**Hand-over after the visit to the furnishing chain**

They want a skeleton wall clock for living rooms: a big round clock with the wall showing between its numerals and, in the middle, gears that really turn. Their shoppers stop for movement. A printed picture of gears won't do.

- **Volume and price:** 20,000 a year. It sells in the middle of their range, so cost matters, but it must pass for aged metal from across the room.
- **Size:** 500 to 700 mm across, no more than 100 mm from the wall, 4.5 kg at most. Numerals at least 90 mm high.
- **Gears:** at least six moving, each taking between 10 seconds and a minute for a turn. They must run two months on a set of AA cells. The time must stay right when those cells are flat.
- **Noise:** not heard from 2 m in a quiet room.
- **Owner:** changes cells at home with a screwdriver at most. A gear cell put in backwards must not connect. Nothing moving may be touched from the front.
- **Hanging:** one wall screw, 4 mm with an 8 mm head. It must hold three times the clock's weight.
- **Place:** dry rooms, 5 to 35 °C.

**Timekeeping:** we use the quartz movement that the maker already buys, with its own AA cell. Case 56.4 x 56.4 x 15.9 mm; threaded bush 7.94 mm, 19.5 mm long; shaft 28.6 mm from the case. The hour tube is acetal, 5 mm, with a 4 mm seat above a shoulder. The minute shaft is 3 mm with two flats and an M3 thread.

**The maker** moulds and paints plastic housewares and does light metalwork. Its moulds open in a straight line only, with no side cores. Assembly is by hand at benches, with no shimming or adjusting.

## Design

**What the brief really asks**

Three things pull against each other: a large glazed face, a middle that carries machinery, and open air between the two. I start at 600 mm across. A 3 mm glass of 578 mm then weighs π × 289² × 3 × 0.0025 = 1,970 g, nearly half the allowance. Acrylic would save about 1 kg, but it scratches when wiped and bows more easily. The clock comes to 3.9 kg with glass, so I keep glass.

The load cases are the clock's own weight, 38 N; a tug on the hung clock, for which I take 160 N, four times the weight, to have something over the three asked; and a thumb pushing in a cell, 50 N.

**A face with holes in it**

The centre disc has to hang in the ring somehow. A clear acrylic sheet behind the numerals would do it, but at 554 mm by 3 mm it weighs 0.86 kg and adds a second reflecting pane. Instead the numerals are the spokes. Each is 4 mm thick and joins both the outer ring and the 342 mm disc, leaving 106 mm of numeral in view. Ring, numerals and disc are one ABS moulding, fed through two pegs behind the disc, so the numerals also carry the melt to the ring. The 60 minute ticks are sunk 1.2 mm into the disc's 3 mm.

The rim is a separate drum, because the glass must go in from behind a lip. Rolled from 1 mm steel it would weigh 1885 × 98 × 1 × 0.00785 = 1,450 g, against about 550 g in 3 mm ABS, and the clock would pass 4.5 kg. So it is moulded and painted bronze. With three gates in its back edge the melt runs about 330 mm, 110 times the wall.

Twelve 2.5 x 35 mm screws pass through the dial's flange and hollow pillars into short bosses inside the rim. The same screws hold the glass: the dial pushes a dark spacer ring forward, and six 3 mm foam pads on that ring are squeezed to 2 mm against the glass. The glass meets foam on one side and the lip on the other, and no screw bears on it.

**Gears that only have to turn themselves**

Could the movement drive the gears? Its minute shaft turns once an hour. Even one turn a minute needs a 60:1 step-up, and the train needs up to 1.1 N mm at its central gear, so the shaft would have to give 66 N mm. It would also tie the time to the gears. They get their own motor and two AA cells in series.

Two months is 1,440 hours. From cells of 2,200 mAh that allows 1.5 mA. A brushed motor takes more than that idling, and whines. I specify a clock-type stepper with its reduction: 3 V, 1 mA, 4 rpm, 1 N mm.

The train is a 50-tooth sun gear with seven satellites round it, of 50, 36 and 22 teeth at module 1.5. A 22-tooth satellite sits on the motor shaft and drives the sun through a 36-tooth neighbour. The sun turns at 4 × 22/50 = 1.76 rpm, or 34 s a turn; the small gears take 15 s. No three gears mesh in a ring, which would lock them; the closest pair that must not mesh, the drive gear and the sun, pass 2.9 mm apart at the tips. In front, keyed and cemented to the sun, runs a coarse-toothed centre wheel 119 mm across that meshes with nothing. Six 28 mm holes in it show the sun behind.

All the gears weigh about 75 g. If all of that rubbed at the sun's 5 mm journal radius with friction 0.3, it would take 0.075 × 9.81 × 0.3 × 5 = 1.1 N mm at the sun, or 0.5 at the motor. The true figure is lower, since the satellites' pins are thinner. At 3 V the motor has about twice that 0.5 N mm; tooth friction and its torque on nearly flat cells are to be tested.

With loads this small, ABS gears on brass pins will do. Each pin has a shoulder that stops on its boss and leaves the gear 0.4 mm of end float, so nobody adjusts anything. Backlash is 0.3 mm, and 0.2 mm after 25 µm of paint on each flank. The gears sit in a copper-painted tray whose moulded rim and false gears make the train look larger than it is.

The sun runs on a turned brass sleeve clamped on the movement's bush, so no gear load reaches the hand shafts. Tray, sleeve, washer and nut take 4 + 11.4 + 0.8 + 2 = 18.2 mm of the 19.5 mm bush.

**Hands on a plastic tube**

Both hands are 0.5 mm aluminium, stamped, creased and painted black. The minute hand reaches 221 mm, about halfway up the numerals. A blackened steel weight under its tail, 4.4 g at 42 mm, takes off 1.8 N mm of an estimated 2.4.

The hour hand is staked to a brass eyelet that is pushed on the 5 mm tube, with a bore of 4.95 mm. That grip alone carries the hand, so the bore is held to +0.01/-0.025 mm after staking. The least grip, with the tube's own tolerance and creep, is still to be worked out.

The hour hand passes 3.3 mm in front of the pin heads, and the cap nut stays 6.6 mm behind the glass.

**One screw, and cells behind**

The wall screw bears on a 1.5 mm steel hanger, cranked 6 mm back so that its keyhole lies 1 mm from the wall. Four screws hold it to gusseted posts on the dial's ring, behind the 12. From there the load goes through the pillars into the rim.

The gear cells lie in a box moulded into the black rear plate. Two feet under the box stand on the dial and take the thumb's push. Ledges at the plus contacts let a cell's pip through but stop its flat end. The lid has a tongue and one M3 screw in a brass insert, since it comes off for every set of cells.

**Order of assembly**

1. Screw the motor to the tray; set in the movement, sleeve and gears; press in the pins; add the centre wheel, washer and nut.
2. Screw the dial to the tray from behind, then fit the wired rear plate and the hands.
3. Lay the rim face down; load the glass, the spacer ring with its pads, and the works; drive the twelve screws.
4. Add the hanger, the cells and the lid.

**Check against the brief**

- Size: met, 600 mm across and 83 mm deep.
- Mass: met, 3.9 kg.
- Numerals: met, 106 mm, with the wall showing between them.
- Gears: met, eight in mesh, 15 to 34 s a turn.
- Two months: 2,200 mAh / 1 mA = 2,200 h, three months; to be tested on motor samples.
- Time independent of the gears: met; the movement has its own cell and drive.
- Noise: to be tested.
- Cells: met; a screwdriver opens the lid, and a reversed gear cell stays at least 0.4 mm off its contact, even with the contact forward in its slot.
- Closed front: met; the 578 mm glass covers the lip's 568 mm opening.
- Keyhole: met; a 9 mm hole and a 4.5 mm slot take the given screw.
- Three times the weight: to be tested. I estimate 29 MPa in the ABS at 160 N, against a yield of about 42.
- 5 to 35 °C: to be tested, chiefly the hour hand's grip in the cold.
- Straight-opening moulds: met as drawn.
- No adjusting: not shown until the gear centres have tolerances.
- Given movement: it fits, with 56.8 mm between the tray's ribs, and the nut ends 1.3 mm short of the bush's end. Its torque, against the minute hand's remaining 0.6 N mm, must be asked of its supplier.
- Aged-metal look from across the room: to be tested on painted samples.
- Price and volume: not costed; moulds and parts at 20,000 a year have to be, against a target price from the buyer.

**What I accept, and what stays open**

- At 160 N the hanger's crank yields locally and keeps a set of about 0.2 mm by my estimate, or 0.6 mm in the softest steel of its grade. Open: its stress at three times the weight, 115 N, must be worked out, and the steel thickened if it yields there.
- A painted mesh whose centres come out close falls below 0.2 mm of backlash. Open: 0.27 mm too close leaves none, so limits for centres and run-out must be set before release.
- If the pads take a set, the glass drops 1 mm onto the lower bosses, and its lap at the top goes from 5 to 4 mm.
- The back is open between the numerals, so dust can get in.
- There is no switch: the gears run whenever their cells are in.

design.py (build123d, millimetres) builds the pieces and their assembly, and ends with product, the parts list, where each made piece names the folder of its shop programs. Its other words: bodies: what moves as one, the first standing still; joins: how the copies of a body hold; joints: a tree, each at 0 in the pose drawn; flexible: thin and springy; couples: gears, screws, belts and cables; cables: drawn only; order: each copy with the way it comes from, and how far; show: about six seconds of the product at work; stands: false if it is held, hung or bolted down; mounted: what a wall, door or bench holds; yearly: how many are made in a year; spec: the ratings, loads, sizes and flows of such a product; tolerances: datums, sizes and fits that matter, by piece. Part 1 of 2:

FILE: design.py
"""Skeleton wall clock with a motor-driven train of show gears.
Pieces are drawn face up: x right, y toward 12 o'clock, z from the wall."""
from math import atan, cos, pi, radians, sin, tan

from build123d import *


WALL, THIN, RIB, DRAFT, LEAST_DRAFT, ROOT_R = 2.5, 2, 1.5, 1, 0.6, 0.7  # for moulding
PILOT_D, CLEAR_D, BOSS_D = 2.35, 3.2, 5.8  # for 2.9 x 9.5 tapping screws

# Rim, glass and spacer ring
RIM_R, DEPTH = 300, 83
RIM_T = 3
LIP_R, LIP_Z, LIP_STEP, LIP_BEAD = 284, 78.5, 2.2, 2
GLASS_D, GLASS_T = 578, 3
PAD_COUNT, PAD_L, PAD_W, PAD_T, PAD_GAP, PAD_R = 6, 24, 4, 3, 2, 286.6  # firm foam, squeezed by a third
FENCE_D, FENCE_T, FENCE_H = 2 * PAD_R - PAD_W - 0.2, 1.1, PAD_GAP - 1  # hides the pads
SPACER_R, SPACER_TOP = 289.3, LIP_Z - GLASS_T - PAD_GAP
RIM_SCREWS, RIM_SCREW_D, RIM_SCREW_L = PolarLocations(292.5, 12, 15).locations, 2.5, 35
RIM_BOSS_D, RIM_BOSS_Z, RIM_PILOT_D = 5, 71, 2  # short bosses, cored to their roots and stood off the drum on thin ribs

# Hanger: a steel bar, cranked back to the wall at its keyhole
HANGER_Z, HANGER_T, EYE_X, EYE_Y, EYE_R, EYE_HOLE = 7, 1.5, 41, 276, 8.5, 9  # an eye each side
KEYHOLE_Y, KEYHOLE_Z, KEYHOLE_L, KEYHOLE_W, KEYHOLE_R = 283.5, 1, 6.5, 4.5, 7.5  # for a 4 mm wall screw with an 8 mm head
BAR_R, BAR_W, BAR_ANGLE, CRANK_X, CRANK_ANGLE = 291, 10, 11, 11, 45
HANGER_SCREWS = [Rot(Z=90 + angle) * Pos(BAR_R, 0) for angle in (-BAR_ANGLE, -4.5, 4.5, BAR_ANGLE)]

# Dial: the numerals are the spokes that carry the disc
RING_R, RING_EDGE_Z, COVE_R, COVE_Z, RING_TOP = 277, 33, 285, 39.5, 46
FLANGE_R, FLANGE_Z = 295.6, RING_TOP - WALL
PILLAR_D, PILLAR_BORE, PILLAR_FIN, PILLAR_WAIST = 5.6, 3, 28, (FLANGE_Z + RIM_BOSS_Z) / 2  # they guide the screws to the rim's bosses
POST_D, POST_CORE, POST_Z, POST_STEP = 7.2, 4.2, HANGER_Z + HANGER_T, 18  # hollow, gusseted posts under the hanger
NUMERAL_Z, NUMERAL_T, NUMERAL_R = 25.5, 4, 223
DISC_R, DISC_Z, DISC_T, SKIRT_Z = 171, 36, 3, 21
PEG_X, PEG_D = 80, 4  # two pegs, hidden by the surround, take the gates and locate the rear plate
PEGS = [(-PEG_X, 0), (PEG_X, 0)]
TICK_R, TICK_DEPTH, MINUTE_TICK, HOUR_TICK = 155.5, 1.2, (14, 2.8), (16, 5.5)
# Outlines run counter-clockwise; a list between two corners is a curve through its points.
DIGITS = {
    "0": [(0, -57), [(14, -53), (25, -35), (29, 0), (25, 35), (14, 53)], (0, 57), [(-14, 53), (-25, 35), (-29, 0), (-25, -35), (-14, -53)]],
    "1": [(-7.5, -58), (7.5, -58), (7.5, 57), (-3, 57), [(-6, 47), (-14, 41.5)], (-24, 40), (-24, 31), (-7.5, 31)],
    "2": [(-29, -57), (29, -57), (29, -43), (-10, -43), [(2, -27), (17, -8), (26, 9), (29, 27), (26, 42), (16, 53), (2, 56), (-13, 51), (-22, 38)],
          (-25, 17), (-10, 17), [(-8, 31), (-3, 39.5), (3, 41.5), (11, 37), (14.5, 25), (11, 10), (0, -6), (-15, -25)], (-29, -46)],
    "3": [(-28, -20), [(-25, -39), (-15, -53), (0, -57), (15, -53), (25, -39), (28, -21), (24, -4)], (16, 4),
          [(23, 11), (27, 24), (25, 41), (16, 53), (1, 57), (-14, 52), (-22, 40)], (-25, 25), (-11, 25),
          [(-7, 38), (1, 43), (10, 39), (13.5, 28), (11, 17), (5, 11)], (-4, 8.5), (-4, -3),
          [(4, -4), (11, -10), (14, -22), (10, -37), (0, -42), (-10, -35)], (-13.5, -20)],
    "4": [(3, -57), (18, -57), (18, -31), (31, -31), (31, -17), (18, -17), (18, 57), (1, 57), (-31, -17), (-31, -31), (3, -31)],
    "5": [(-29, -20), [(-26, -37), (-16, -51), (0, -56), (15, -51), (25, -37), (29, -17), (26, 1), (17, 13), (4, 18), (-4, 17.5)],
          (-11, 14), (-9, 44), (28, 44), (28, 57), (-22, 57), (-26, -4), (-13, -4),
          [(-7, 3), (2, 5.5), (11, -1), (14, -18), (9, -35), (0, -40), (-11, -33)], (-15, -20)],
    "6": [(13, 30), (27, 30), [(23, 45), (15, 54), (2, 57), (-14, 51), (-25, 31), (-29, -2), (-26, -32), (-16, -50), (0, -56), (15, -50),
                               (25, -35), (28.5, -15), (25, 4), (16, 16), (4, 19.5), (-5, 18)], (-13, 13), [(-10, 31), (-5, 41), (2, 44), (9, 40)]],
    "7": [(-18, -57), (-3, -57), (27, 46), (27, 57), (-28, 57), (-28, 45), (11, 45)],
    "8": [(-16, 3), [(-25, -7), (-28.5, -23), (-25, -41), (-15, -52), (0, -56), (15, -52), (25, -41), (28.5, -23), (25, -7)],
          (16, 3), [(23, 12), (26, 27), (23, 43), (14, 53), (0, 57), (-14, 53), (-23, 43), (-26, 27), (-23, 12)]],
}
OVALS = {"0": [(0, 14, 42)], "6": [(-16, 13.5, 22.5)], "8": [(-23, 13.5, 19), (27, 12, 17.5)]}  # openings: y, half width, half height
FOUR_OPENING = [(-15, -17), (3, -17), (3, 19), (1.5, 19)]
PAIRS = {10: (-28, 22), 11: (-16, 26), 12: (-24, 27)}  # sideways places of two digits

# Gear train
MODULE, PRESSURE_ANGLE = 1.5, 20
FLOAT, PLAY, BACKLASH = 0.4, 0.2, 0.2  # a gear tilts 1.3 degrees at most; backlash in modules, 0.3 mm before paint
LARGE, MIDDLE, SMALL = 50, 36, 22
PIERCING = {LARGE: (6, 17, 21), MIDDLE: (6, 9.5, 14), SMALL: (4, 5, 9)}  # holes: count, diameter, radius
GEAR_Z, GEAR_T, WEB_T, HUB_D, HUB_TOP, DRIVE_HUB_TOP = 42, 4, 3, 8, 51, 48.5
WHEEL_Z, WHEEL_WEB, WHEEL_RECESS, WHEEL_ROOT, WHEEL_PIERCING = 50.5, 2.5, 50.5, 54, (6, 28, 34.5)
SUN_HUB_D, SPIGOT_D, SPIGOT_FLATS, SLEEVE_D, SLEEVE_BORE = 17, 15, 13.5, 10, 8.1
SLEEVE_L = WHEEL_Z + WHEEL_WEB + FLOAT - GEAR_Z
PIN_Z, PIN_HEAD_D, PIN_HEAD_H, PIN_DOME = HUB_TOP + FLOAT, 4.6, 3.6, 1.8
HUB_BORE, PIN_HOLE, PIN_GRIP, TAIL_L, CHAMFER = 3.5, 2.5, 0.04, 4.5, 0.3
PIN_D, PIN_L, TAIL_D = HUB_BORE - PLAY, PIN_Z - GEAR_Z, PIN_HOLE + PIN_GRIP  # the journal's shoulder sets the end float
MESHES = {  # teeth, the gear that it meshes with, direction from that one, angle of its first hole
    "upper right": (LARGE, "sun", 39, 35), "top": (MIDDLE, "sun", 104.5, 21), "left": (LARGE, "sun", 172, 54),
    "lower": (MIDDLE, "sun", -59, 11), "right": (MIDDLE, "lower", 38.5, 41), "drive": (SMALL, "lower", 185, 78),
    "lower left": (SMALL, "left", -65, 62)}


def in_mesh(teeth, way, mate_teeth, mate_turn, near=0):
    """The turn closest to near at which a gear's teeth fall between its mate's."""
    turn = way + 180 + (180 + (way - mate_turn) * mate_teeth) / teeth
    return turn + round((near - turn) * teeth / 360) * 360 / teeth


TEETH, AT, TURN = {"sun": LARGE}, {"sun": Vector()}, {"sun": 15}
for gear, (teeth, mate, way, holes) in MESHES.items():
    TEETH[gear] = teeth
    AT[gear] = AT[mate] + Vector(MODULE * (teeth + TEETH[mate]) / 2, 0).rotate(Axis.Z, way)
    TURN[gear] = in_mesh(teeth, way, TEETH[mate], TURN[mate], holes)

# Gear surround. A row of cogs: first angle, step, count, length, root width, tip width, tip radius, slant
FLOOR_Z, LEDGE_Z, TRAY_TOP, BAND, LEDGE = 38, 44.5, 47, 4, 3.5
RELIEF_TOP, RELIEF_HUB, DOME_H = 43, 41.5, 3.5
WHEEL_COGS = (0, 15, 24, 5.5, 8, 5, 0.6, 0)
LOBES = [  # centre, outside radius, cogs
    (AT["upper right"], 50.5, (-35, 18, 10, 9.5, 10.5, 1.8, 0.6, 0)), (AT["top"], 40, (48, 12, 10, 11.5, 4, 3.6, 1, 0)),
    (AT["left"], 52, (79, 12, 17, 14, 4.5, 4.2, 1.6, -37)), (AT["lower left"], 29.5, (-119, 27, 2, 9.5, 9.5, 8.5, 1, 0)),
    (AT["drive"], 28.5, (-148, 18, 5, 9, 7.5, 1.8, 0.6, 0)), (Vector(45, -81.5), 34.5, (-147, 27.5, 6, 10, 7, 7, 1, 0)),
    (AT["right"], 41, (-84, 20, 7, 8.5, 9.5, 5.5, 2.6, 0))]
LOBE_BLEND, BLENDS_FROM = 8, (30, -20)  # left of and below this point the lobes flow into each other
NOOKS = [(77, -66.5), (-58, 63)]  # where a cog merges with the next lobe
INFILLS = [(Vector(), 70), (Vector(-28, -46), 28), (Vector(10, -58), 28), (AT["lower"], 38)]
FALSE_GEARS = [  # centre, outside radius, recess, hub, dome, cogs
    (Vector(-45, 115), 19, 15, 10, 6, (5, 38, 7, 9.5, 9.5, 7.5, 3.6, 0)), (Vector(123.5, 0), 25, 22, 13, 4.5, (-76, 18, 10, 8, 4.5, 4.2, 1.8, 0)),
    (Vector(-36, -88), 34.5, 31.5, 14, 7, (156, 13, 14, 6, 4.2, 4, 1.4, 0)), (Vector(-105, -60), 16.5, 13, 8.5, 6, (118, 36, 7, 8.5, 7.5, 6.5, 3, 0)),
    (Vector(30.5, 99.5), 32.5, 23, 9, 5, None)]
DIMPLES = [(FALSE_GEARS[2][0], 20, -142, 58, 3), (FALSE_GEARS[4][0], 16.5, 42, 88, 2)]  # centre, radius, first angle, step, count
FLOOR_STUD, STUD_RING, STUD_HUB, STUD_DOME, DIMPLE_D = Vector(46, -90), 14, 7, 5, 8.5
TRAY_SCREWS = [g[0] for g in FALSE_GEARS[:4]]

# Quartz movement: standard 56.4 case, 5/16-32 bush, 28.6 shaft, 5 mm hour tube, M3 minute shaft with flats
CASE_W, CASE_T, BUSH_D, BUSH_L, SHAFT_L, TUBE_D, SHAFT_D, SHAFT_FLATS = 56.4, 15.9, 7.94, 19.5, 28.6, 5, 3, 2.2
TUBE_BODY, SEAT_Z, SEAT_L = 5.8, 57.9, 4  # the hour tube steps down to the hand's seat
RIB_X = (CASE_W + WALL) / 2 + 0.2
WORK_MODULE, CANNON, CHANGE_WHEEL, CHANGE_PINION, HOUR_WHEEL = 0.4, 15, 45, 12, 48  # its 12:1 motion work
CHANGE = Vector(0, WORK_MODULE * (CANNON + CHANGE_WHEEL) / 2)
WASHER_D, WASHER_T, NUT_AF, NUT_T = 20, 0.8, 11, 2
CELL_D, CELL_L, BAY_L, BAY_Y, STRIP_T = 14.5, 50.3, 53, -18.5, 0.25  # IEC R6 (AA)

# Hands: half outlines from tail to tip, and diamond openings (start, widest, end, half width)
HOURS, MINUTES, HAND_T, HAND_HUB_R, HUB_BLEND, HOUR_Z, MINUTE_Z = 10, 10.4, 0.5, 11, 12, 58.3, 63.2
MINUTE_EDGE = [(-82, 1), [(-66, 2.6)], (-53, 5.5), [(-40, 4), (-25, 3.6)], (-8, 6), (8, 6.5),
               [(30, 4.6), (55, 5.5), (80, 6.3), (105, 5), (135, 3.5), (150, 5.5)], (164, 11.5), [(179, 5.5), (199, 2.2)], (221, 1)]
HOUR_EDGE = [(6, 5.5), [(20, 4), (50, 5.2), (75, 4.8), (102, 3.2), (117, 5)], (131, 11.5), [(144, 5.5), (161, 2)], (179, 1)]
MINUTE_DIAMOND, HOUR_DIAMOND = (151, 164, 176, 6.3), (120, 131, 145, 6.3)
CREASE_H, CREASE_W, CREASE_RUN = 0.8, 14, 10  # each blade is creased along its middle, from hub to diamond
# A weight behind the tail cuts the minute hand's unbalance from 2.4 to 0.5 N mm
WEIGHT_T, WEIGHT_EDGE = 1.5, [(-69, 1.5), (-53, 5), (-40, 3.5), (-16, 3.2)]
COLLET_D, COLLET_L, COLLET_BORE = 7.5, 2.5, TUBE_D - 0.05  # a plain eyelet, pushed down to the hour tube's shoulder
COLLET_BAND = [-0.025, 0.01]  # limits of its bore after staking: this grip alone carries the hour hand
COLLET_NECK, HOUR_HOLE, COLLET_RIVET, RIVET_T = 6, 6.2, 7.2, HOUR_Z - SEAT_Z  # staking swells the neck to fill the hand's hole

# Gear drive: a silent clock-type stepper with its reduction. It takes 1 mA at 3 V and gives 1 N mm at 4 rpm, of which the
# train's journals need 0.35. Its 3 mm shaft is flatted to 2.5 and knurled behind a plain tip
MOTOR_L, MOTOR_W, MOTOR_T, EAR_Z, MOTOR_SHAFT_D, MOTOR_FLAT, MOTOR_SHAFT_L = 44, 36, 20, 29, 3, 2.5, 11
KNURL_D, KNURL_L, KNURL_RIDGE, DRIVE_PLAY = 3.2, 3, 0.5, 0.1  # only the ridges bite, so a thumb pushes the gear on
MOTOR_EARS = [Vector(x, 0) for x in (-26, 26)]
MOTOR_TAGS = [Vector(MOTOR_L / 2 + 1.5, y, 26) for y in (13, 8)]

# Rear plate, battery box and contacts
PLATE_R, PLATE_SCREWS = 167, [p.position for p in PolarLocations(140, 4, 45)]
BOX, BOX_L, BOX_W, BOX_FLOOR, BOX_MOUTH, FOOT_X = Vector(0, 70), 59, 29.4, 27.5, 12.5, 12
CELL_YS, CELL_Z = (-7.3, 7.3), BOX_FLOOR - CELL_D / 2
LID_SCREW, LID_HOLE, LID_PLAY, TONGUE_W, TONGUE_L = Vector(BOX_L / 2 + 5, 0), 3.4, 0.4, 12, 3
LID_THREAD, INSERT_D, INSERT_L = 3, 4, 4  # M3 heat-set insert: the lid comes off for every pair of cells
KEEPER = BOX - (BOX_L / 2 + WALL + TONGUE_L / 2, 0)
KEEPER_POCKET = (KEEPER, TONGUE_L + 2, TONGUE_W + 1.4, BOX_FLOOR + THIN, BOX_MOUTH - THIN - LID_PLAY)
FINGER_WELL = (BOX, 22, BOX_W + 32, BOX_MOUTH, BOX_FLOOR - THIN)  # through walls and plate: finger and thumb reach past the cells' axes
CONTACT_T, CONTACT_W, CONTACT_H, BUTTON_H, BUTTON_TOP, BUTTON_FOOT = 0.5, 11, 13, 0.8, 1.6, 4
TAG_W, TAG_L, TAG_EYE, TAG_HOLE, TAG_Z = 3.5, 7.5, 5.5, 1.2, BOX_FLOOR + THIN + CONTACT_T / 2
SLOT, SHOULDER, PIP_GAP = 0.6, 2, 6  # the shoulders pass an R6's 5.5 pip, and hold a reversed cell 0.6 off the button
SPRING_D, SPRING_WIRE, SPRING_COILS, SPRING_FREE = 5.5, 0.5, 4, 11  # 1.25 N/mm: 5 N on a usual cell, 3.7 N on the shortest
SPRING_L = BOX_L - 2 * CONTACT_T - BUTTON_H - CELL_L
MARK_X, MARK_BAR, MARK_DEPTH = 17, (6, 1.2), 0.4  # plus and minus signs in the floor
LEAD_D, COMB, COMB_PITCH, COMB_GAP = 1.3, Vector(48, 45), 3, 1


def level(z):
    return Plane.XY.offset(z)


def cone(r, z0, z1, at=((0, 0),), mode=Mode.ADD, draft=DRAFT):
    """Round bosses or holes of radius r at z0, drafted toward z1."""
    high = abs(z1 - z0)
    with Locations(*at):
        add(Solid.make_cone(r, r - high * tan(radians(draft)), high, Plane((0, 0, z0), z_dir=(0, 0, z1 - z0))), mode=mode)


def rod(d, z0, z1, at=((0, 0),), mode=Mode.ADD):
    with Locations(*at), Locations((0, 0, (z0 + z1) / 2)):
        Cylinder(d / 2, abs(z1 - z0), mode=mode)


def hole(d, z0, z1, at=((0, 0),)):
    rod(d, z0, z1, at, Mode.SUBTRACT)


def cored(d, z0, z1, at=((0, 0),)):
    """Moulded holes, d across at z0."""
    cone(d / 2, z0, z1, at, Mode.SUBTRACT, LEAST_DRAFT)


def round_root(builder, z):
    """Fillets the circles about the axis at height z."""
    fillet([e for e in builder.edges().filter_by(GeomType.CIRCLE) if e.arc_center == Vector(0, 0, z)], ROOT_R)


def outline(path, inset=0):
    """The face inside a path, drawn in by inset."""
    marked = [(Vector(p), isinstance(item, tuple)) for item in path for p in (item if isinstance(item, list) else [item])]
    points, moved = [p for p, _ in marked], []
    for a, b, c in zip(points[-1:] + points, points, points[1:] + points):
        u, v = (b - a).normalized(), (c - b).normalized()
        moved.append(b + Vector(0, 0, 1).cross(u + v) * (inset / (1 + u.dot(v))))
    corners = [i for i, (_, corner) in enumerate(marked) if corner] + [len(marked)]
    runs = [(moved + moved)[i:j + 1] for i, j in zip(corners, corners[1:])]
    return Face(Wire([Edge.make_line(*run) if len(run) == 2 else Edge.make_spline(run) for run in runs]))


def drafted(path, z0, z1, mode=Mode.ADD):
    """A path raised from z0 to z1 with draft."""
    loft([Pos(Z=z0) * outline(path), Pos(Z=z1) * outline(path, abs(z1 - z0) * tan(radians(DRAFT)))], ruled=True, mode=mode)


def block(at, length, width, z0, z1, mode=Mode.ADD):
    drafted([(at.X + i * length / 2, at.Y + j * width / 2) for i, j in ((-1, -1), (1, -1), (1, 1), (-1, 1))], z0, z1, mode)


def pocket(at, length, width):
    """A room in the battery box, of this size at the floor."""
    with BuildSketch(level(BOX_FLOOR), mode=Mode.PRIVATE) as floor, Locations(BOX + at):
        Rectangle(length, width)
    extrude(floor.sketch, BOX_MOUTH - BOX_FLOOR, taper=-LEAST_DRAFT, mode=Mode.SUBTRACT)


def cogs(at, r, row, z0, z1, mode=Mode.ADD):
    """A row of ornamental teeth on a circle of radius r."""
    first, step, count, length, root, tip, corner, slant = row
    sunk = 2.5
    base = root + (root - tip) * sunk / length
    with BuildPart(mode=Mode.PRIVATE) as cog:
        with BuildSketch(level(z0)) as plan:
            Polygon((-sunk, -base / 2), (length, -tip / 2), (length, tip / 2), (-sunk, base / 2), align=None)
            fillet(plan.vertices().group_by(Axis.X)[-1], corner)
        extrude(amount=z1 - z0, taper=DRAFT)
    with Locations(at), PolarLocations(r, count, first, step * count):
        add(cog.part.rotate(Axis.Z, slant), mode=mode)


def make_rim():
    lean, inside, knee = tan(radians(LEAST_DRAFT)), DEPTH - RIM_T, RIM_BOSS_Z - 1
    front_r = RIM_R - DEPTH * lean
    with BuildPart() as boss:
        cone(RIM_BOSS_D / 2, inside, RIM_BOSS_Z, draft=LEAST_DRAFT)
        block(Vector(RIM_BOSS_D / 2, 0), RIM_BOSS_D, RIB, inside, RIM_BOSS_Z)
    with BuildPart() as rim:
        with BuildSketch(Plane.XZ) as section:
            Polygon((RIM_R - RIM_T, 0), (RIM_R, 0), (front_r, DEPTH), (LIP_R + 8, DEPTH), (LIP_R + 6.5, DEPTH - LIP_STEP), (LIP_R + 2, DEPTH - LIP_STEP),
                    (LIP_R, LIP_Z + 1), (LIP_R, LIP_Z), (LIP_R + 8, LIP_Z), (LIP_R + 9.5, inside), (front_r - RIM_T, inside),
                    (RIM_R - RIM_T - knee * lean, knee), align=None)
            fillet(section.vertices().filter_by_position(Axis.Y, LIP_Z + 2, DEPTH), LIP_BEAD)
        revolve(axis=Axis.Z)
        with Locations(RIM_SCREWS):
            add(boss.part)
        cored(RIM_PILOT_D, RIM_BOSS_Z, inside, RIM_SCREWS)
    return rim.part


def make_spacer_ring():
    with BuildPart() as ring:
        cone(SPACER_R, RING_TOP, SPACER_TOP)
        cone(SPACER_R - WALL, RING_TOP, SPACER_TOP - WALL, mode=Mode.SUBTRACT)
        round_root(ring, SPACER_TOP - WALL)
        rod(FENCE_D, SPACER_TOP, SPACER_TOP + FENCE_H)
        hole(FENCE_D - 2 * FENCE_T, RING_TOP, LIP_Z)
    return ring.part


def digit(figure):
    if figure == "9":
        return digit("6").rotate(Axis.Z, 180)
    top, ease = NUMERAL_Z + NUMERAL_T, NUMERAL_T * tan(radians(DRAFT))
    with BuildPart(mode=Mode.PRIVATE) as numeral:
        drafted(DIGITS[figure], NUMERAL_Z, top)
        if figure == "4":
            drafted(FOUR_OPENING, top, NUMERAL_Z, Mode.SUBTRACT)
        for y, a, b in OVALS.get(figure, []):
            for z, less in ((top, 0), (NUMERAL_Z, ease)):
                with BuildSketch(level(z)), Locations((0, y)):
                    Ellipse(a - less, b - less)
            loft(ruled=True, mode=Mode.SUBTRACT)
    return numeral.part


def pillar():
    with BuildPart(mode=Mode.PRIVATE) as finned:
        for z, size in ((RING_TOP, (THIN, PILLAR_FIN)), (RIM_BOSS_Z, (RIB, PILLAR_BORE))):
            with BuildSketch(level(z)):
                Rectangle(*size)
        loft(ruled=True)
        cone(PILLAR_D / 2, RING_TOP, RIM_BOSS_Z, draft=LEAST_DRAFT)
    return finned.part


def behind_ring(r):
    """The room behind the dial's ring, from the middle of its wall out to radius r."""
    half = DISC_T / 2
    return [(RING_R + half, NUMERAL_Z), (r, NUMERAL_Z), (r, FLANGE_Z), (COVE_R + half, FLANGE_Z),
            (COVE_R + half, COVE_Z - half / 2), (RING_R + half, RING_EDGE_Z - half / 2)]


def post():
    toe, _, *back = behind_ring(BAR_R)
    with BuildPart(mode=Mode.PRIVATE) as gusseted:
        with BuildSketch(Plane.XZ), Locations((-BAR_R, 0)):
            Polygon(toe, (BAR_R - THIN, POST_Z), (BAR_R, POST_Z), *back, align=None)
        extrude(amount=WALL, both=True)
        with BuildSketch(level(POST_Z)):
            Rectangle(2 * (BAR_R - RING_R), RIB)
        extrude(amount=FLANGE_Z - POST_Z, taper=-LEAST_DRAFT, mode=Mode.INTERSECT)
        cone(POST_D / 2, FLANGE_Z, POST_Z)
    return gusseted.part

def make_dial():
    under, lean = DISC_Z - DISC_T, 0.2
    numerals = [Rot(Z=-30 * hour) * Pos(0, NUMERAL_R) * Rot(Z=180 * (4 <= hour <= 8)) * Pos(x, 0) * digit(figure)
                for hour in range(1, 13) for figure, x in zip(str(hour), PAIRS.get(hour, [0]))]
    with BuildPart() as dial:
        add(numerals)
        rod(2 * RING_R + WALL, SKIRT_Z, DISC_Z, mode=Mode.INTERSECT)
        hole(2 * DISC_R - WALL, SKIRT_Z, DISC_Z)
        with BuildSketch(Plane.XZ) as section:
            Polygon((0, under), (DISC_R - DISC_T, under), (DISC_R - WALL, SKIRT_Z), (DISC_R, SKIRT_Z), (DISC_R + lean, NUMERAL_Z),
                    (DISC_R, DISC_Z), (0, DISC_Z), align=None)
            Polygon((RING_R, NUMERAL_Z), (RING_R + DISC_T, NUMERAL_Z), (RING_R + DISC_T + lean, RING_EDGE_Z - DISC_T / 2),
                    (COVE_R + DISC_T, COVE_Z - DISC_T / 2), (COVE_R + DISC_T + lean, FLANGE_Z), (FLANGE_R, FLANGE_Z), (FLANGE_R, RING_TOP),
                    (COVE_R + lean, RING_TOP), (COVE_R, COVE_Z), (RING_R + lean, RING_EDGE_Z), align=None)
            chamfer([v for v in section.vertices() if 1 < v.X < FLANGE_R - 1 and v.Y > NUMERAL_Z + 1], ROOT_R)
        revolve(axis=Axis.Z)
        for places, feature in ((RIM_SCREWS, pillar()), (HANGER_SCREWS, post())):
            with Locations(places):
                add(feature)
        for z in (FLANGE_Z, RIM_BOSS_Z):
            cored(PILLAR_BORE, z, PILLAR_WAIST, RIM_SCREWS)
        cone(POST_CORE / 2, RING_TOP, POST_STEP, HANGER_SCREWS, Mode.SUBTRACT)
        cored(PILOT_D, POST_Z, POST_STEP, HANGER_SCREWS)
        with BuildSketch(level(DISC_Z)):
            for count, size in ((60, MINUTE_TICK), (12, HOUR_TICK)):
                with PolarLocations(TICK_R, count):
                    RectangleRounded(*size, 0.6)
        extrude(amount=-TICK_DEPTH, mode=Mode.SUBTRACT)
        with BuildSketch(level(DISC_Z)):  # windows for movement and motor
            RectangleRounded(2 * RIB_X + WALL + 0.4, CASE_W + 1, 3)
            with Locations(AT["drive"]):
                RectangleRounded(MOTOR_L + 18, MOTOR_W + 2, 3)
        extrude(amount=-DISC_T, mode=Mode.SUBTRACT)
        cone(PEG_D / 2, under, POST_Z, PEGS)
        cone(BOSS_D / 2 + 0.2, under, SKIRT_Z + THIN, PLATE_SCREWS)
        cored(PILOT_D, SKIRT_Z + THIN, under, PLATE_SCREWS)
        hole(CLEAR_D, under, DISC_Z, TRAY_SCREWS)
    return dial.part


def stud(at, hub, dome):
    """The hub of a false gear, with its domed rivet."""
    cone(hub, FLOOR_Z, RELIEF_HUB, [at])
    with BuildPart(mode=Mode.PRIVATE) as rivet:
        ball = (dome ** 2 + DOME_H ** 2) / (2 * DOME_H)
        with Locations(at + (0, 0, RELIEF_HUB + DOME_H - ball)):
            Sphere(ball)
        split(bisect_by=level(RELIEF_HUB))
    add(rivet.part)


def lobes(inset, z0, z1):
    with BuildSketch(mode=Mode.PRIVATE) as plan:
        for at, r, *_ in LOBES + INFILLS:
            with Locations(at):
                Circle(r - inset)
    blended = plan.wire().offset_2d(LOBE_BLEND).offset_2d(-LOBE_BLEND)
    with BuildPart(mode=Mode.PRIVATE) as body:
        with BuildSketch(level(z0)):
            add(Face(blended))
            with Locations(BLENDS_FROM):
                Rectangle(DISC_R, DISC_R, align=Align.MAX, mode=Mode.INTERSECT)
            add(plan.sketch)
        extrude(amount=z1 - z0, taper=DRAFT)
    return body.part


def make_gear_surround():
    floor, groove, pins = FLOOR_Z + THIN, LEDGE_Z - THIN, [AT[g] for g in MESHES if g != "drive"]
    with BuildPart() as tray:
        for at, r, recess, hub, dome, row in FALSE_GEARS:
            cone(r, DISC_Z, RELIEF_TOP, [at])
            if row:
                cogs(at, r, row, DISC_Z, RELIEF_TOP)
            cone(recess, RELIEF_TOP, floor + 0.5, [at], Mode.SUBTRACT)
            stud(at, hub, dome)
        with BuildSketch(level(floor)), Locations(FALSE_GEARS[2][0]):  # step inside the largest false gear
            Circle(FALSE_GEARS[2][2])
            Circle(FALSE_GEARS[2][2] - BAND, mode=Mode.SUBTRACT)
        extrude(amount=RELIEF_HUB - floor)
        for at, r, first, step, count in DIMPLES:
            hole(DIMPLE_D, floor - 0.5, RELIEF_TOP, [at + p.position for p in PolarLocations(r, count, first, step * count)])
        add(lobes(0, DISC_Z, TRAY_TOP))
        cone(BAND + 1, DISC_Z, TRAY_TOP, NOOKS)
        for at, r, row in LOBES:
            cogs(at, r, row, DISC_Z, TRAY_TOP)
        add(lobes(BAND, TRAY_TOP, LEDGE_Z), mode=Mode.SUBTRACT)
        add(lobes(BAND + LEDGE, LEDGE_Z, floor), mode=Mode.SUBTRACT)
        cone(STUD_RING, floor, floor + 0.6, [FLOOR_STUD])
        stud(FLOOR_STUD, STUD_HUB, STUD_DOME)
        # Cored out from behind
        add(lobes(THIN, DISC_Z, groove) - lobes(BAND + LEDGE - THIN, groove, FLOOR_Z), mode=Mode.SUBTRACT)
        for at, r, _, hub, *_ in FALSE_GEARS:
            cone(r - THIN, DISC_Z, FLOOR_Z, [at], Mode.SUBTRACT)
            cone(hub - THIN, FLOOR_Z, RELIEF_HUB - THIN, [at], Mode.SUBTRACT)
        cone(BAND + 1 - THIN, DISC_Z, TRAY_TOP - WALL, NOOKS, Mode.SUBTRACT)
        cone(3, FLOOR_Z, RELIEF_HUB + 0.5, [FLOOR_STUD, FALSE_GEARS[4][0]], Mode.SUBTRACT)
        for at, r, row, z in [(*lobe, TRAY_TOP - WALL) for lobe in LOBES] + [(*g[:2], g[5], RELIEF_TOP - THIN) for g in FALSE_GEARS[:4]]:
            first, step, count, length, root, tip, *_ = row
            if root > 6:
                with BuildSketch(level(DISC_Z)), Locations(at), PolarLocations(r + 0.4 * length * tip / root + 0.5, count, first, step * count):
                    SlotCenterToCenter(0.3 * length * tip / root, (2 * root + tip) / 3 - 3.8)
                extrude(amount=z - DISC_Z, taper=DRAFT, mode=Mode.SUBTRACT)
        # Seats for pins, sleeve, movement, motor and screws
        cone(HUB_D / 2 - 0.5, floor, GEAR_Z, pins)
        cone(HUB_D / 2 - 1, FLOOR_Z, DISC_Z, pins)
        hole(PIN_HOLE, GEAR_Z - TAIL_L - FLOAT, GEAR_Z, pins)
        cone(SUN_HUB_D / 2, floor, GEAR_Z)
        hole(SLEEVE_BORE, FLOOR_Z, GEAR_Z)
        for side in (-1, 1):
            block(Vector(side * RIB_X, 0), WALL, 30, FLOOR_Z, EAR_Z + THIN)
        cone(BOSS_D / 2 + 0.1, RELIEF_HUB, DISC_Z, TRAY_SCREWS)
        cored(PILOT_D, DISC_Z, RELIEF_TOP + 0.2, TRAY_SCREWS)
        ears = [AT["drive"] + p for p in MOTOR_EARS]
        cone(BOSS_D / 2 + 0.2, floor, EAR_Z + THIN, ears)
        cored(PILOT_D, EAR_Z + THIN, floor - 0.9, ears)
        hole(MOTOR_SHAFT_D + 1, FLOOR_Z, floor, [AT["drive"]])
    return tray.part


def involute(teeth, module=MODULE):
    pitch_r = module * teeth / 2
    base_r, root_r, tip_r = pitch_r * cos(radians(PRESSURE_ANGLE)), pitch_r - 1.25 * module, pitch_r + module

    def unwound(r):
        t = max((r / base_r) ** 2 - 1, 0) ** 0.5
        return t - atan(t)

    def point(k, side, r):
        a = 2 * pi * k / teeth + side * ((pi - BACKLASH) * module / (4 * pitch_r) + unwound(pitch_r) - unwound(r))
        return r * cos(a), r * sin(a)

    flank, path = [root_r + (tip_r - root_r) * f for f in (0.3, 0.55, 0.8)], []
    for k in range(teeth):
        path += [point(k, -1, root_r), [point(k, -1, r) for r in flank], point(k, -1, tip_r),
                 point(k, 1, tip_r), [point(k, 1, r) for r in flank[::-1]], point(k, 1, root_r)]
    return path


def pierce(count, d, r, z0, z1):
    cored(d, z1, z0, [p.position for p in PolarLocations(r, count)])


def gear_disc(teeth):
    drafted(involute(teeth), GEAR_Z, GEAR_Z + GEAR_T)
    hole(MODULE * (teeth - 5.5), GEAR_Z + WEB_T, GEAR_Z + GEAR_T)
    pierce(*PIERCING[teeth], GEAR_Z, GEAR_Z + GEAR_T)


def satellite(teeth):
    with BuildPart() as wheel:
        gear_disc(teeth)
        cone(HUB_D / 2, GEAR_Z, HUB_TOP)
        round_root(wheel, GEAR_Z + WEB_T)
        fillet(wheel.edges().group_by(Axis.Z)[-1], 1)
        hole(HUB_BORE, GEAR_Z, HUB_TOP)
    return wheel.part


def make_large_gear():
    return satellite(LARGE)


def make_middle_gear():
    return satellite(MIDDLE)


def make_small_gear():
    return satellite(SMALL)


def flatted(d, across, z0, z1, mode=Mode.ADD, flats=2):
    with BuildSketch(level(z0), mode=Mode.PRIVATE) as section:
        Circle(d / 2)
        with Locations((0, (d - across) / 2 * (flats == 1))):
            Rectangle(2 * d, across, mode=Mode.INTERSECT)
    extrude(section.sketch, z1 - z0, mode=mode)


def make_drive_gear():
    with BuildPart() as wheel:
        gear_disc(SMALL)
        cone(HUB_D / 2, GEAR_Z, DRIVE_HUB_TOP)
        round_root(wheel, GEAR_Z + WEB_T)
        fillet(wheel.edges().group_by(Axis.Z)[-1], 1)
        flatted(MOTOR_SHAFT_D + DRIVE_PLAY, MOTOR_FLAT + DRIVE_PLAY / 2, DISC_Z, DISC_Z + MOTOR_SHAFT_L, Mode.SUBTRACT, flats=1)
    return wheel.part


def make_sun_gear():
    with BuildPart() as wheel:
        gear_disc(LARGE)
        cone(SUN_HUB_D / 2, GEAR_Z, WHEEL_Z)
        round_root(wheel, GEAR_Z + WEB_T)
        flatted(SPIGOT_D - 0.2, SPIGOT_FLATS - 0.2, WHEEL_Z, WHEEL_Z + WHEEL_WEB)
        cored(SLEEVE_D + 2 * PLAY, GEAR_Z, WHEEL_Z + WHEEL_WEB)
    return wheel.part


def make_centre_wheel():
    top = WHEEL_Z + GEAR_T
    with BuildPart() as wheel:
        cone(WHEEL_ROOT, WHEEL_Z, top)
        cogs((0, 0), WHEEL_ROOT, WHEEL_COGS, WHEEL_Z, top)
        cone(WHEEL_RECESS, top, WHEEL_Z + WHEEL_WEB, mode=Mode.SUBTRACT)
        round_root(wheel, WHEEL_Z + WHEEL_WEB)
        pierce(*WHEEL_PIERCING, WHEEL_Z, top)
        flatted(SPIGOT_D, SPIGOT_FLATS, WHEEL_Z, top, Mode.SUBTRACT)
    return wheel.part


def make_gear_pin():
    with BuildPart() as pin:
        rod(TAIL_D, -PIN_L - TAIL_L, -PIN_L)  # knurled to 2.7, which passes the gear's bore freely; drawn plain
        rod(PIN_D, -PIN_L, 0)
        rod(PIN_HEAD_D, 0, PIN_HEAD_H)
        fillet(pin.edges().group_by(Axis.Z)[-1], PIN_DOME)
        chamfer(pin.edges().group_by(Axis.Z)[0], CHAMFER)
    return pin.part


def make_centre_sleeve():
    with BuildPart() as sleeve:
        rod(SLEEVE_D, 0, SLEEVE_L)
        chamfer(sleeve.edges().group_by(Axis.Z)[-1], CHAMFER)
        hole(SLEEVE_BORE, 0, SLEEVE_L)
    return sleeve.part


def under_hand(diamond, z):
    """What lies under a hand's face at height z: a flat with the low roof of the crease."""
    start, end = HAND_HUB_R + 1, diamond[0] - 1
    with BuildPart(mode=Mode.PRIVATE) as form:
        with Locations((0, 0, z)):
            Box(2 * RING_R, 4 * HAND_HUB_R, 10, align=(Align.CENTER, Align.CENTER, Align.MAX))
        for rise, length, width in ((0, end - start, CREASE_W), (CREASE_H, end - start - 2 * CREASE_RUN, HAND_T)):
            with BuildSketch(level(z + rise)), Locations(((start + end) / 2, 0)):
                Rectangle(length, width)
        loft(ruled=True)
    return form.part


def hand_plan(edge, diamond):
    start, widest, end, half = diamond
    lower = [[(x, -y) for x, y in p] if isinstance(p, list) else (p[0], -p[1]) for p in edge]
    upper = [p[::-1] if isinstance(p, list) else p for p in edge[::-1]]
    with BuildSketch(mode=Mode.PRIVATE) as blank:
        add(outline(lower + upper))
        Circle(HAND_HUB_R)
        Polygon((start, 0), (widest, -half), (end, 0), (widest, half), align=None, mode=Mode.SUBTRACT)
        fillet([v for v in blank.vertices() if abs(v.X) > 2 * HAND_HUB_R], 0.5)
        fillet([v for v in blank.vertices() if abs(v.X) < HAND_HUB_R], HUB_BLEND)
    return blank.sketch


def hand(edge, diamond, flat):
    extrude(hand_plan(edge, diamond), HAND_T if flat else 2 * CREASE_H)
    if not flat:
        add(under_hand(diamond, HAND_T) - under_hand(diamond, 0), mode=Mode.INTERSECT)


def make_hour_hand(flat=False):
    with BuildPart() as blade:
        hand(HOUR_EDGE, HOUR_DIAMOND, flat)
        hole(HOUR_HOLE, 0, HAND_T)
    return blade.part


def make_minute_hand(flat=False):
    with BuildPart() as blade:
        hand(MINUTE_EDGE, MINUTE_DIAMOND, flat)
        flatted(SHAFT_D + 0.1, SHAFT_FLATS + 0.1, 0, HAND_T, Mode.SUBTRACT)
    return blade.part


def make_balance_weight():
    with BuildPart() as weight:
        with BuildSketch() as blank:
            Polygon(*[(x, -y) for x, y in WEIGHT_EDGE], *WEIGHT_EDGE[::-1], align=None)
            fillet(blank.vertices(), 1)
        extrude(amount=WEIGHT_T)
    return weight.part


def collet_blank(neck):
    with BuildPart(mode=Mode.PRIVATE) as collet:
        rod(COLLET_D, -COLLET_L, 0)
        rod(COLLET_NECK, 0, neck)
        chamfer(collet.edges().group_by(Axis.Z)[0], CHAMFER)
        hole(COLLET_BORE, -COLLET_L, neck)
    return collet.part


def make_hour_collet():
    with BuildPart() as collet:
        add(collet_blank(HAND_T))
        rod(HOUR_HOLE, 0, HAND_T)
        rod(COLLET_RIVET, HAND_T, HAND_T + RIVET_T)
        hole(COLLET_BORE, 0, HAND_T + RIVET_T)
    return collet.part


def hanger_plan():
    with BuildSketch(mode=Mode.PRIVATE) as plate:
        for x, y, r in ((-EYE_X, EYE_Y, EYE_R), (0, KEYHOLE_Y, KEYHOLE_R), (EYE_X, EYE_Y, EYE_R)):
            SlotCenterPoint((x, RIM_R), (x, y), 2 * r)
        Circle(BAR_R, mode=Mode.INTERSECT)
        SlotArc(Edge.make_circle(BAR_R, start_angle=90 - BAR_ANGLE, end_angle=90 + BAR_ANGLE), BAR_W)
        fillet([v for v in plate.vertices() if abs(v.X) < EYE_X + EYE_R + 1 and abs(Vector(v).length - BAR_R + BAR_W / 2) < 0.01], 2)
        with Locations((-EYE_X, EYE_Y), (EYE_X, EYE_Y), (0, KEYHOLE_Y)):
            Circle(EYE_HOLE / 2, mode=Mode.SUBTRACT)
        SlotCenterPoint((0, KEYHOLE_Y + KEYHOLE_L / 2), (0, KEYHOLE_Y), KEYHOLE_W, mode=Mode.SUBTRACT)
        with Locations(HANGER_SCREWS):
            Circle(CLEAR_D / 2, mode=Mode.SUBTRACT)
    return plate.sketch


def make_hanger():
    low, high = KEYHOLE_Z + HANGER_T / 2, HANGER_Z + HANGER_T / 2
    half = [(CRANK_X, low), (CRANK_X + (high - low) / tan(radians(CRANK_ANGLE)), high), (2 * EYE_X, high)]
    with BuildPart() as hanger:
        with BuildSketch(Plane.XZ):
            with BuildLine():
                FilletPolyline(*[(-x, z) for x, z in half[::-1]], *half, radius=1.5 * HANGER_T)
            trace(line_width=HANGER_T)
        extrude(amount=RIM_R, both=True)
        extrude(hanger_plan(), 2 * POST_Z, mode=Mode.INTERSECT)
    return hanger.part

def make_rear_plate():
    front = SKIRT_Z + THIN
    with BuildPart() as plate:
        cone(PLATE_R, SKIRT_Z, front)
        block(Vector(), CASE_W + 2, CASE_W + 2, SKIRT_Z, front, Mode.SUBTRACT)
        block(AT["drive"], MOTOR_L + 2, MOTOR_W + 2, SKIRT_Z, front, Mode.SUBTRACT)
        hole(CLEAR_D, SKIRT_Z, front, PLATE_SCREWS)
        hole(PEG_D + PLAY, SKIRT_Z, front, PEGS)
        for z in (BOX_MOUTH, BOX_FLOOR + THIN):
            block(BOX, BOX_L + 2 * WALL, BOX_W + 2 * WALL, SKIRT_Z, z)
        for x in (-FOOT_X, FOOT_X):  # feet on the dial take the push that fits a cell
            block(BOX + (x, 0), THIN, BOX_W, BOX_FLOOR + THIN, DISC_Z - DISC_T)
        pocket((0, 0), BOX_L - 2 * SHOULDER, BOX_W)
        block(*FINGER_WELL, Mode.SUBTRACT)
        for y, plus in zip(CELL_YS, (1, -1)):
            for end in (-1, 1):  # each contact has a T-slot, and an opening for its tag
                pocket((end * (BOX_L - SLOT) / 2, y), SLOT, CONTACT_W + PLAY)
                pocket((end * (BOX_L - SLOT - SHOULDER) / 2, y), SHOULDER, PIP_GAP)
                block(BOX + (end * BOX_L / 2, y), RIB, TAG_W + 0.4, BOX_FLOOR + THIN, BOX_FLOOR, Mode.SUBTRACT)
            with BuildSketch(level(BOX_FLOOR)):
                for end, turn in ((-plus, 0), (plus, 0), (plus, 90)):
                    with Locations(BOX + (end * MARK_X, y)):
                        Rectangle(*MARK_BAR, rotation=turn)
            extrude(amount=MARK_DEPTH, mode=Mode.SUBTRACT)
        for x in (-1, 0, 1):  # a comb that grips the leads
            block(COMB + (x * COMB_PITCH, 0), COMB_PITCH - COMB_GAP, 5, front, BOX_FLOOR)
        block(KEEPER - (0.8, 0), TONGUE_L + 3, TONGUE_W + 5, SKIRT_Z, BOX_MOUTH - 2 * THIN)  # keeper for the lid's tongue
        block(*KEEPER_POCKET, Mode.SUBTRACT)
        cone(INSERT_D + 0.3, SKIRT_Z, BOX_MOUTH, [BOX + LID_SCREW])
        cored(INSERT_D, BOX_MOUTH, SKIRT_Z, [BOX + LID_SCREW])
    return plate.part


def make_battery_lid():
    with BuildPart() as lid:
        with BuildSketch():
            RectangleRounded(BOX_L + 2 * (THIN - LID_PLAY), BOX_W + 2 * THIN, 1)
            with Locations((-BOX_L / 2 - THIN, 0)):
                RectangleRounded(2 * TONGUE_L, TONGUE_W, 1)
            with Locations(LID_SCREW - (2, 0)):
                SlotCenterToCenter(4, 8)
        extrude(amount=-THIN)
        hole(LID_HOLE, -THIN, 0, [LID_SCREW])
        with BuildSketch(level(-THIN)), GridLocations(3, 0, 5, 1):  # thumb grip
            SlotOverall(14, 1.2, rotation=90)
        extrude(amount=-0.5)
    return lid.part


def button_section(r):
    """Half the section of a contact through its button, out to radius r."""
    mid = CONTACT_T / 2
    with BuildSketch(Plane.XZ, mode=Mode.PRIVATE) as section:
        with BuildLine():
            FilletPolyline((0, mid + BUTTON_H), (BUTTON_TOP / 2, mid + BUTTON_H), (BUTTON_FOOT / 2, mid), (r, mid), radius=1.5 * CONTACT_T)
        trace(line_width=CONTACT_T)
    return section.sketch


def make_cell_contact(folded=True):
    """A plate with a button, on the box's end wall (z = 0). Its tag runs along y through the floor, and is folded under it to lock it in."""
    mid_r, root, knee = 1.5 * CONTACT_T, Vector(CELL_D / 2, CONTACT_T / 2), Vector(TAG_Z - CELL_Z, CONTACT_T / 2)
    way = Vector(0, -1) if folded else Vector(1, 0)
    tip = knee + way * (TAG_L if folded else TAG_L - mid_r * (2 - pi / 2))
    eye = tip - way * (TAG_L - TAG_EYE)
    with BuildPart() as contact:
        revolve(button_section(CONTACT_H).faces(), Axis.Z)
        with BuildSketch(), Locations((0, root.X)):
            RectangleRounded(CONTACT_W, CONTACT_H, 1, align=(Align.CENTER, Align.MAX))
        extrude(amount=2 * BUTTON_H, mode=Mode.INTERSECT)
        with BuildSketch(Plane.YZ):
            with BuildLine():
                FilletPolyline(root, knee, tip, radius=mid_r) if folded else Line(root, tip)
            trace(line_width=CONTACT_T)
        extrude(amount=TAG_W / 2, both=True)
        with Locations(Plane((0, eye.X, eye.Y), z_dir=(0, -way.Y, way.X))):
            Cylinder(TAG_HOLE / 2, 2 * CONTACT_T, mode=Mode.SUBTRACT)
    return contact.part


def make_cell_spring():
    with BuildPart() as spring:
        rod(SPRING_D, 0, SPRING_L)
        hole(SPRING_D - 2 * SPRING_WIRE, 0, SPRING_L)
    return spring.part


def make_glass_pad():
    with BuildPart() as pad:
        with BuildSketch():
            RectangleRounded(PAD_W, PAD_L, 0.5)
        extrude(amount=PAD_T)
    return pad.part


# Bought parts
def make_glass():
    with BuildPart() as glass:
        rod(GLASS_D, -GLASS_T, 0)
    return glass.part


def make_movement():
    with BuildPart() as case:
        with BuildSketch():
            RectangleRounded(CASE_W, CASE_W, 4)
        extrude(amount=-CASE_T)
        rod(BUSH_D, 0, BUSH_L)
        hole(TUBE_BODY + 0.2, -2, BUSH_L)
        hole(20.5, -5.2, -1.8, [(0, 0), CHANGE])
        hole(1.6, -6.2, -0.8, [CHANGE])
        rod(12, -CASE_T - 1.5, -CASE_T, [(18, 14)])  # setting wheel
        with Locations((0, BAY_Y, -CASE_T)):
            Box(BAY_L, CELL_D + 0.1, 2 * CELL_D, mode=Mode.SUBTRACT)
        with Locations((0, BAY_Y - CELL_D / 2, 4 - CASE_T)):  # the cell snaps in past this lip
            Box(10, 1, 1.5)
    return case.part


def make_movement_contact():
    bow = (BAY_L - CELL_L) / 2 + 0.3
    with BuildPart() as leaf:
        with BuildSketch(Plane.XZ):
            Polygon((0, -7), (bow - STRIP_T, 0), (0, 7), (STRIP_T, 7), (bow, 0), (STRIP_T, -7), align=None)
        extrude(amount=2.5, both=True)
    return leaf.part


def work_wheel(teeth, z0, z1):
    extrude(Pos(Z=z0) * outline(involute(teeth, WORK_MODULE)), z1 - z0)


def make_change_wheel():
    with BuildPart() as wheel:
        work_wheel(CHANGE_WHEEL, -5, -4)
        work_wheel(CHANGE_PINION, -4, -2)
        rod(1.5, -6, -1)
    return wheel.part


def make_hour_tube():
    with BuildPart() as tube:
        work_wheel(HOUR_WHEEL, -3, -2)
        rod(TUBE_BODY, -2, SEAT_Z - FLOOR_Z)
        rod(TUBE_D, -2, SEAT_Z + SEAT_L - FLOOR_Z)
        chamfer(tube.edges().group_by(Axis.Z)[-1], 0.2)
        hole(SHAFT_D + 1 + PLAY, -3, SHAFT_L)
    return tube.part


def make_minute_shaft():
    with BuildPart() as shaft:
        work_wheel(CANNON, -5, -3.2)
        rod(SHAFT_D + 1, -3.2, MINUTE_Z - FLOOR_Z)
        flatted(SHAFT_D, SHAFT_FLATS, MINUTE_Z - FLOOR_Z, SHAFT_L)
    return shaft.part


def make_washer():
    with BuildPart() as washer:
        rod(WASHER_D, 0, WASHER_T)
        hole(SLEEVE_BORE, 0, WASHER_T)
    return washer.part


def make_bush_nut():
    with BuildPart() as nut:
        with BuildSketch():
            RegularPolygon(NUT_AF / 2, 6, major_radius=False)
        extrude(amount=NUT_T)
        hole(BUSH_D, 0, NUT_T)
    return nut.part


def make_cap_nut():
    with BuildPart() as nut:
        rod(5.5, 0, 5.2)
        fillet(nut.edges().group_by(Axis.Z)[-1], 2)
        rod(7.5, 0, 2.5)
        hole(SHAFT_D, 0, 3.8)
    return nut.part


def make_gear_motor():
    with BuildPart() as motor:
        with BuildSketch(level(DISC_Z)):
            RectangleRounded(MOTOR_L, MOTOR_W, 3)
        extrude(amount=-MOTOR_T)
        with BuildSketch(level(EAR_Z)):
            SlotCenterPoint((0, 0), MOTOR_EARS[1], 8)
        extrude(amount=THIN)
        with Locations(*MOTOR_TAGS):
            Box(3, 2, 0.5)
        hole(CLEAR_D, EAR_Z, EAR_Z + THIN, MOTOR_EARS)
        hole(MOTOR_SHAFT_D + 0.1, DISC_Z - 10, DISC_Z)
    return motor.part


def make_motor_shaft():
    with BuildPart() as shaft:
        rod(MOTOR_SHAFT_D, DISC_Z - 10, DISC_Z + 2)
        flatted(MOTOR_SHAFT_D, MOTOR_FLAT, DISC_Z + 2, DISC_Z + MOTOR_SHAFT_L, flats=1)
        chamfer(shaft.edges().group_by(Axis.Z)[-1], CHAMFER)
        rod(KNURL_RIDGE, GEAR_Z, GEAR_Z + KNURL_L, PolarLocations((KNURL_D - KNURL_RIDGE) / 2, 5, -20, 275).locations)
    return shaft.part


def make_cell():
    with BuildPart() as cell:
        rod(14.3, 0, 49.1)
        chamfer(cell.edges().filter_by(GeomType.CIRCLE), 0.4)
        rod(5.1, 49.1, CELL_L)
    return cell.part


def make_lid_insert():
    with BuildPart() as insert:
        rod(INSERT_D, -INSERT_L, 0)
        hole(LID_THREAD, -INSERT_L, 0)
    return insert.part


def make_screw(d=2.9, length=9.5, tip_d=0.6, tip_l=2.3, head_d=5.5, head_h=2.4):
    """A pan-head screw; as it stands, the usual tapping screw."""
    with BuildPart() as screw:
        with BuildSketch(Plane.XZ):
            Polygon((0, -length), (tip_d / 2, -length), (d / 2, tip_l - length), (d / 2, 0), (head_d / 2, 0), (head_d / 2, 0.55 * head_h),
                    (head_d / 3, head_h), (0, head_h), align=None)
        revolve(axis=Axis.Z)
    return screw.part


ON_WALL = Location((0, 0, RIM_R), (90, 0, 0))


def put(at=(0, 0), z=0, turn=0):
    return ON_WALL * Pos(Vector(at) + (0, 0, z)) * Rot(Z=turn)


def geared(*gears):
    return [put(AT[g], 0, TURN[g]) for g in gears]


PINNED = [g for g in MESHES if g != "drive"]
HOUR_TURN, MINUTE_TURN = 90 - 30 * HOURS - MINUTES / 2, 90 - 6 * MINUTES
CHANGE_TURN = in_mesh(CHANGE_WHEEL, 90, CANNON, MINUTE_TURN)
CONTACTS = [put(BOX + (x * BOX_L / 2, y), CELL_Z, -90 * x) * Rot(X=90) for x in (-1, 1) for y in CELL_YS]
MINUS = {1: 1, 2: 4}  # the contact that carries each spring

if __name__ == "__main__":
    large, middle, pin, pad = make_large_gear(), make_middle_gear(), make_gear_pin(), make_glass_pad()
    contact, cell, screw, inward = make_cell_contact(), make_cell(), make_screw(), Rot(X=180)
    spring, long_screw = make_cell_spring(), make_screw(RIM_SCREW_D, RIM_SCREW_L, 0.5, 2, 4.8, 2.1)
    lying, bay = Rot(Y=90) * Pos(Z=-CELL_L / 2), put((0, BAY_Y), FLOOR_Z - CASE_T + CELL_D / 2)
    assembly = Compound(children=[
        put() * make_rim(),  # Rim-1
        put(z=LIP_Z) * make_glass(),  # Glass-1
        put() * make_spacer_ring(),  # Spacer ring-1
        *[put(z=SPACER_TOP) * p * pad for p in PolarLocations(PAD_R, PAD_COUNT)],  # Glass pad
        put() * make_dial(),  # Dial-1
        put() * make_gear_surround(),  # Gear surround-1
        put(turn=TURN["sun"]) * make_sun_gear(),  # Sun gear-1
        put(turn=TURN["sun"]) * make_centre_wheel(),  # Centre wheel-1
        *[p * large for p in geared("upper right", "left")],  # Large gear
        *[p * middle for p in geared("top", "lower", "right")],  # Middle gear
        *[p * make_small_gear() for p in geared("lower left")],  # Small gear
        *[p * make_drive_gear() for p in geared("drive")],  # Drive gear
        *[put(AT[g], PIN_Z) * pin for g in PINNED],  # Gear pin
        put(AT["drive"]) * make_gear_motor(),  # Gear motor-1
        *[p * make_motor_shaft() for p in geared("drive")],  # Motor shaft
        put(z=FLOOR_Z) * make_movement(),  # Movement-1
        put(CHANGE, FLOOR_Z, CHANGE_TURN) * make_change_wheel(),  # Change wheel-1
        put(z=FLOOR_Z, turn=in_mesh(HOUR_WHEEL, -90, CHANGE_PINION, CHANGE_TURN)) * make_hour_tube(),  # Hour tube-1
        put(z=FLOOR_Z, turn=MINUTE_TURN) * make_minute_shaft(),  # Minute shaft-1
        put(z=GEAR_Z) * make_centre_sleeve(),  # Centre sleeve-1
        put(z=GEAR_Z + SLEEVE_L) * make_washer(),  # Washer-1
        put(z=GEAR_Z + SLEEVE_L + WASHER_T) * make_bush_nut(),  # Bush nut-1
        put(z=HOUR_Z, turn=HOUR_TURN) * make_hour_hand(),  # Hour hand-1
        put(z=HOUR_Z + HAND_T) * inward * make_hour_collet(),  # Hour collet-1
        put(z=MINUTE_Z, turn=MINUTE_TURN) * make_minute_hand(),  # Minute hand-1
        put(z=MINUTE_Z - WEIGHT_T, turn=MINUTE_TURN) * make_balance_weight(),  # Balance weight-1
        put(z=MINUTE_Z + HAND_T) * make_cap_nut(),  # Cap nut-1
        put() * make_rear_plate(),  # Rear plate-1
        put(BOX, BOX_MOUTH) * make_battery_lid(),  # Battery lid-1
        *[p * contact for p in CONTACTS],  # Cell contact
        *[CONTACTS[k - 1] * Pos(Z=CONTACT_T) * spring for k in MINUS.values()],  # Cell spring
        *[put(BOX + (0, y), CELL_Z, turn) * Pos(X=(SPRING_L - BUTTON_H) / 2) * lying * cell for y, turn in zip(CELL_YS, (0, 180))],  # Cell
        *[bay * p * make_movement_contact() for p in PolarLocations(-BAY_L / 2, 2)],  # Movement contact
        bay * lying * cell,  # Cell-3
        put() * make_hanger(),  # Hanger-1
        *[put(z=FLANGE_Z) * p * inward * long_screw for p in RIM_SCREWS],  # Dial screw
        *[put(p, DISC_Z - DISC_T) * inward * screw for p in TRAY_SCREWS],  # Surround screw
        *[put(AT["drive"] + p, EAR_Z) * inward * screw for p in MOTOR_EARS],  # Motor screw
        *[put(p, SKIRT_Z) * inward * screw for p in PLATE_SCREWS],  # Plate screw
        *[put(z=HANGER_Z) * p * inward * screw for p in HANGER_SCREWS],  # Hanger screw
        put(BOX + LID_SCREW, BOX_MOUTH) * inward * make_lid_insert(),  # Lid insert-1
        put(BOX + LID_SCREW, BOX_MOUTH - THIN) * inward * make_screw(LID_THREAD, THIN + INSERT_L, 2.3, 0.35, 5.6),  # Lid screw-1
    ])

FRONT, BACK, LEFT, RIGHT, DOWN = [0, -1, 0], [0, 1, 0], [-1, 0, 0], [1, 0, 0], [0, 0, -1]
BRONZE, COPPER, SILVER = "#736944 metallic paint", "#77574d metallic paint", "#868a81 metallic paint"  # dry-brushed to look aged; drawn plain
MOVEMENT = "high-torque quartz clock movement 1.5 V, 28.6 mm shaft, shouldered hour seat 5 x 4"
MOTOR = "low-drain clock-type stepper gear motor with driver, 3 V 0.003 W 4 rpm, knurled D-shaft"
GEARS = {"sun": "Sun gear-1", "upper right": "Large gear-1", "left": "Large gear-2", "top": "Middle gear-1", "lower": "Middle gear-2",
         "right": "Middle gear-3", "lower left": "Small gear-1", "drive": "Drive gear-1"}
DRIVEN_BY = {"lower": "drive", "sun": "lower"} | {g: MESHES[g][1] for g in PINNED if g != "lower"}


def made(material, finish, *names, **more):
    return {name: {"folder": name.lower().replace(" ", "_"), "material": material, "finish": finish, **more} for name in names}


def point(at, z):
    return list(put(at, z).position)
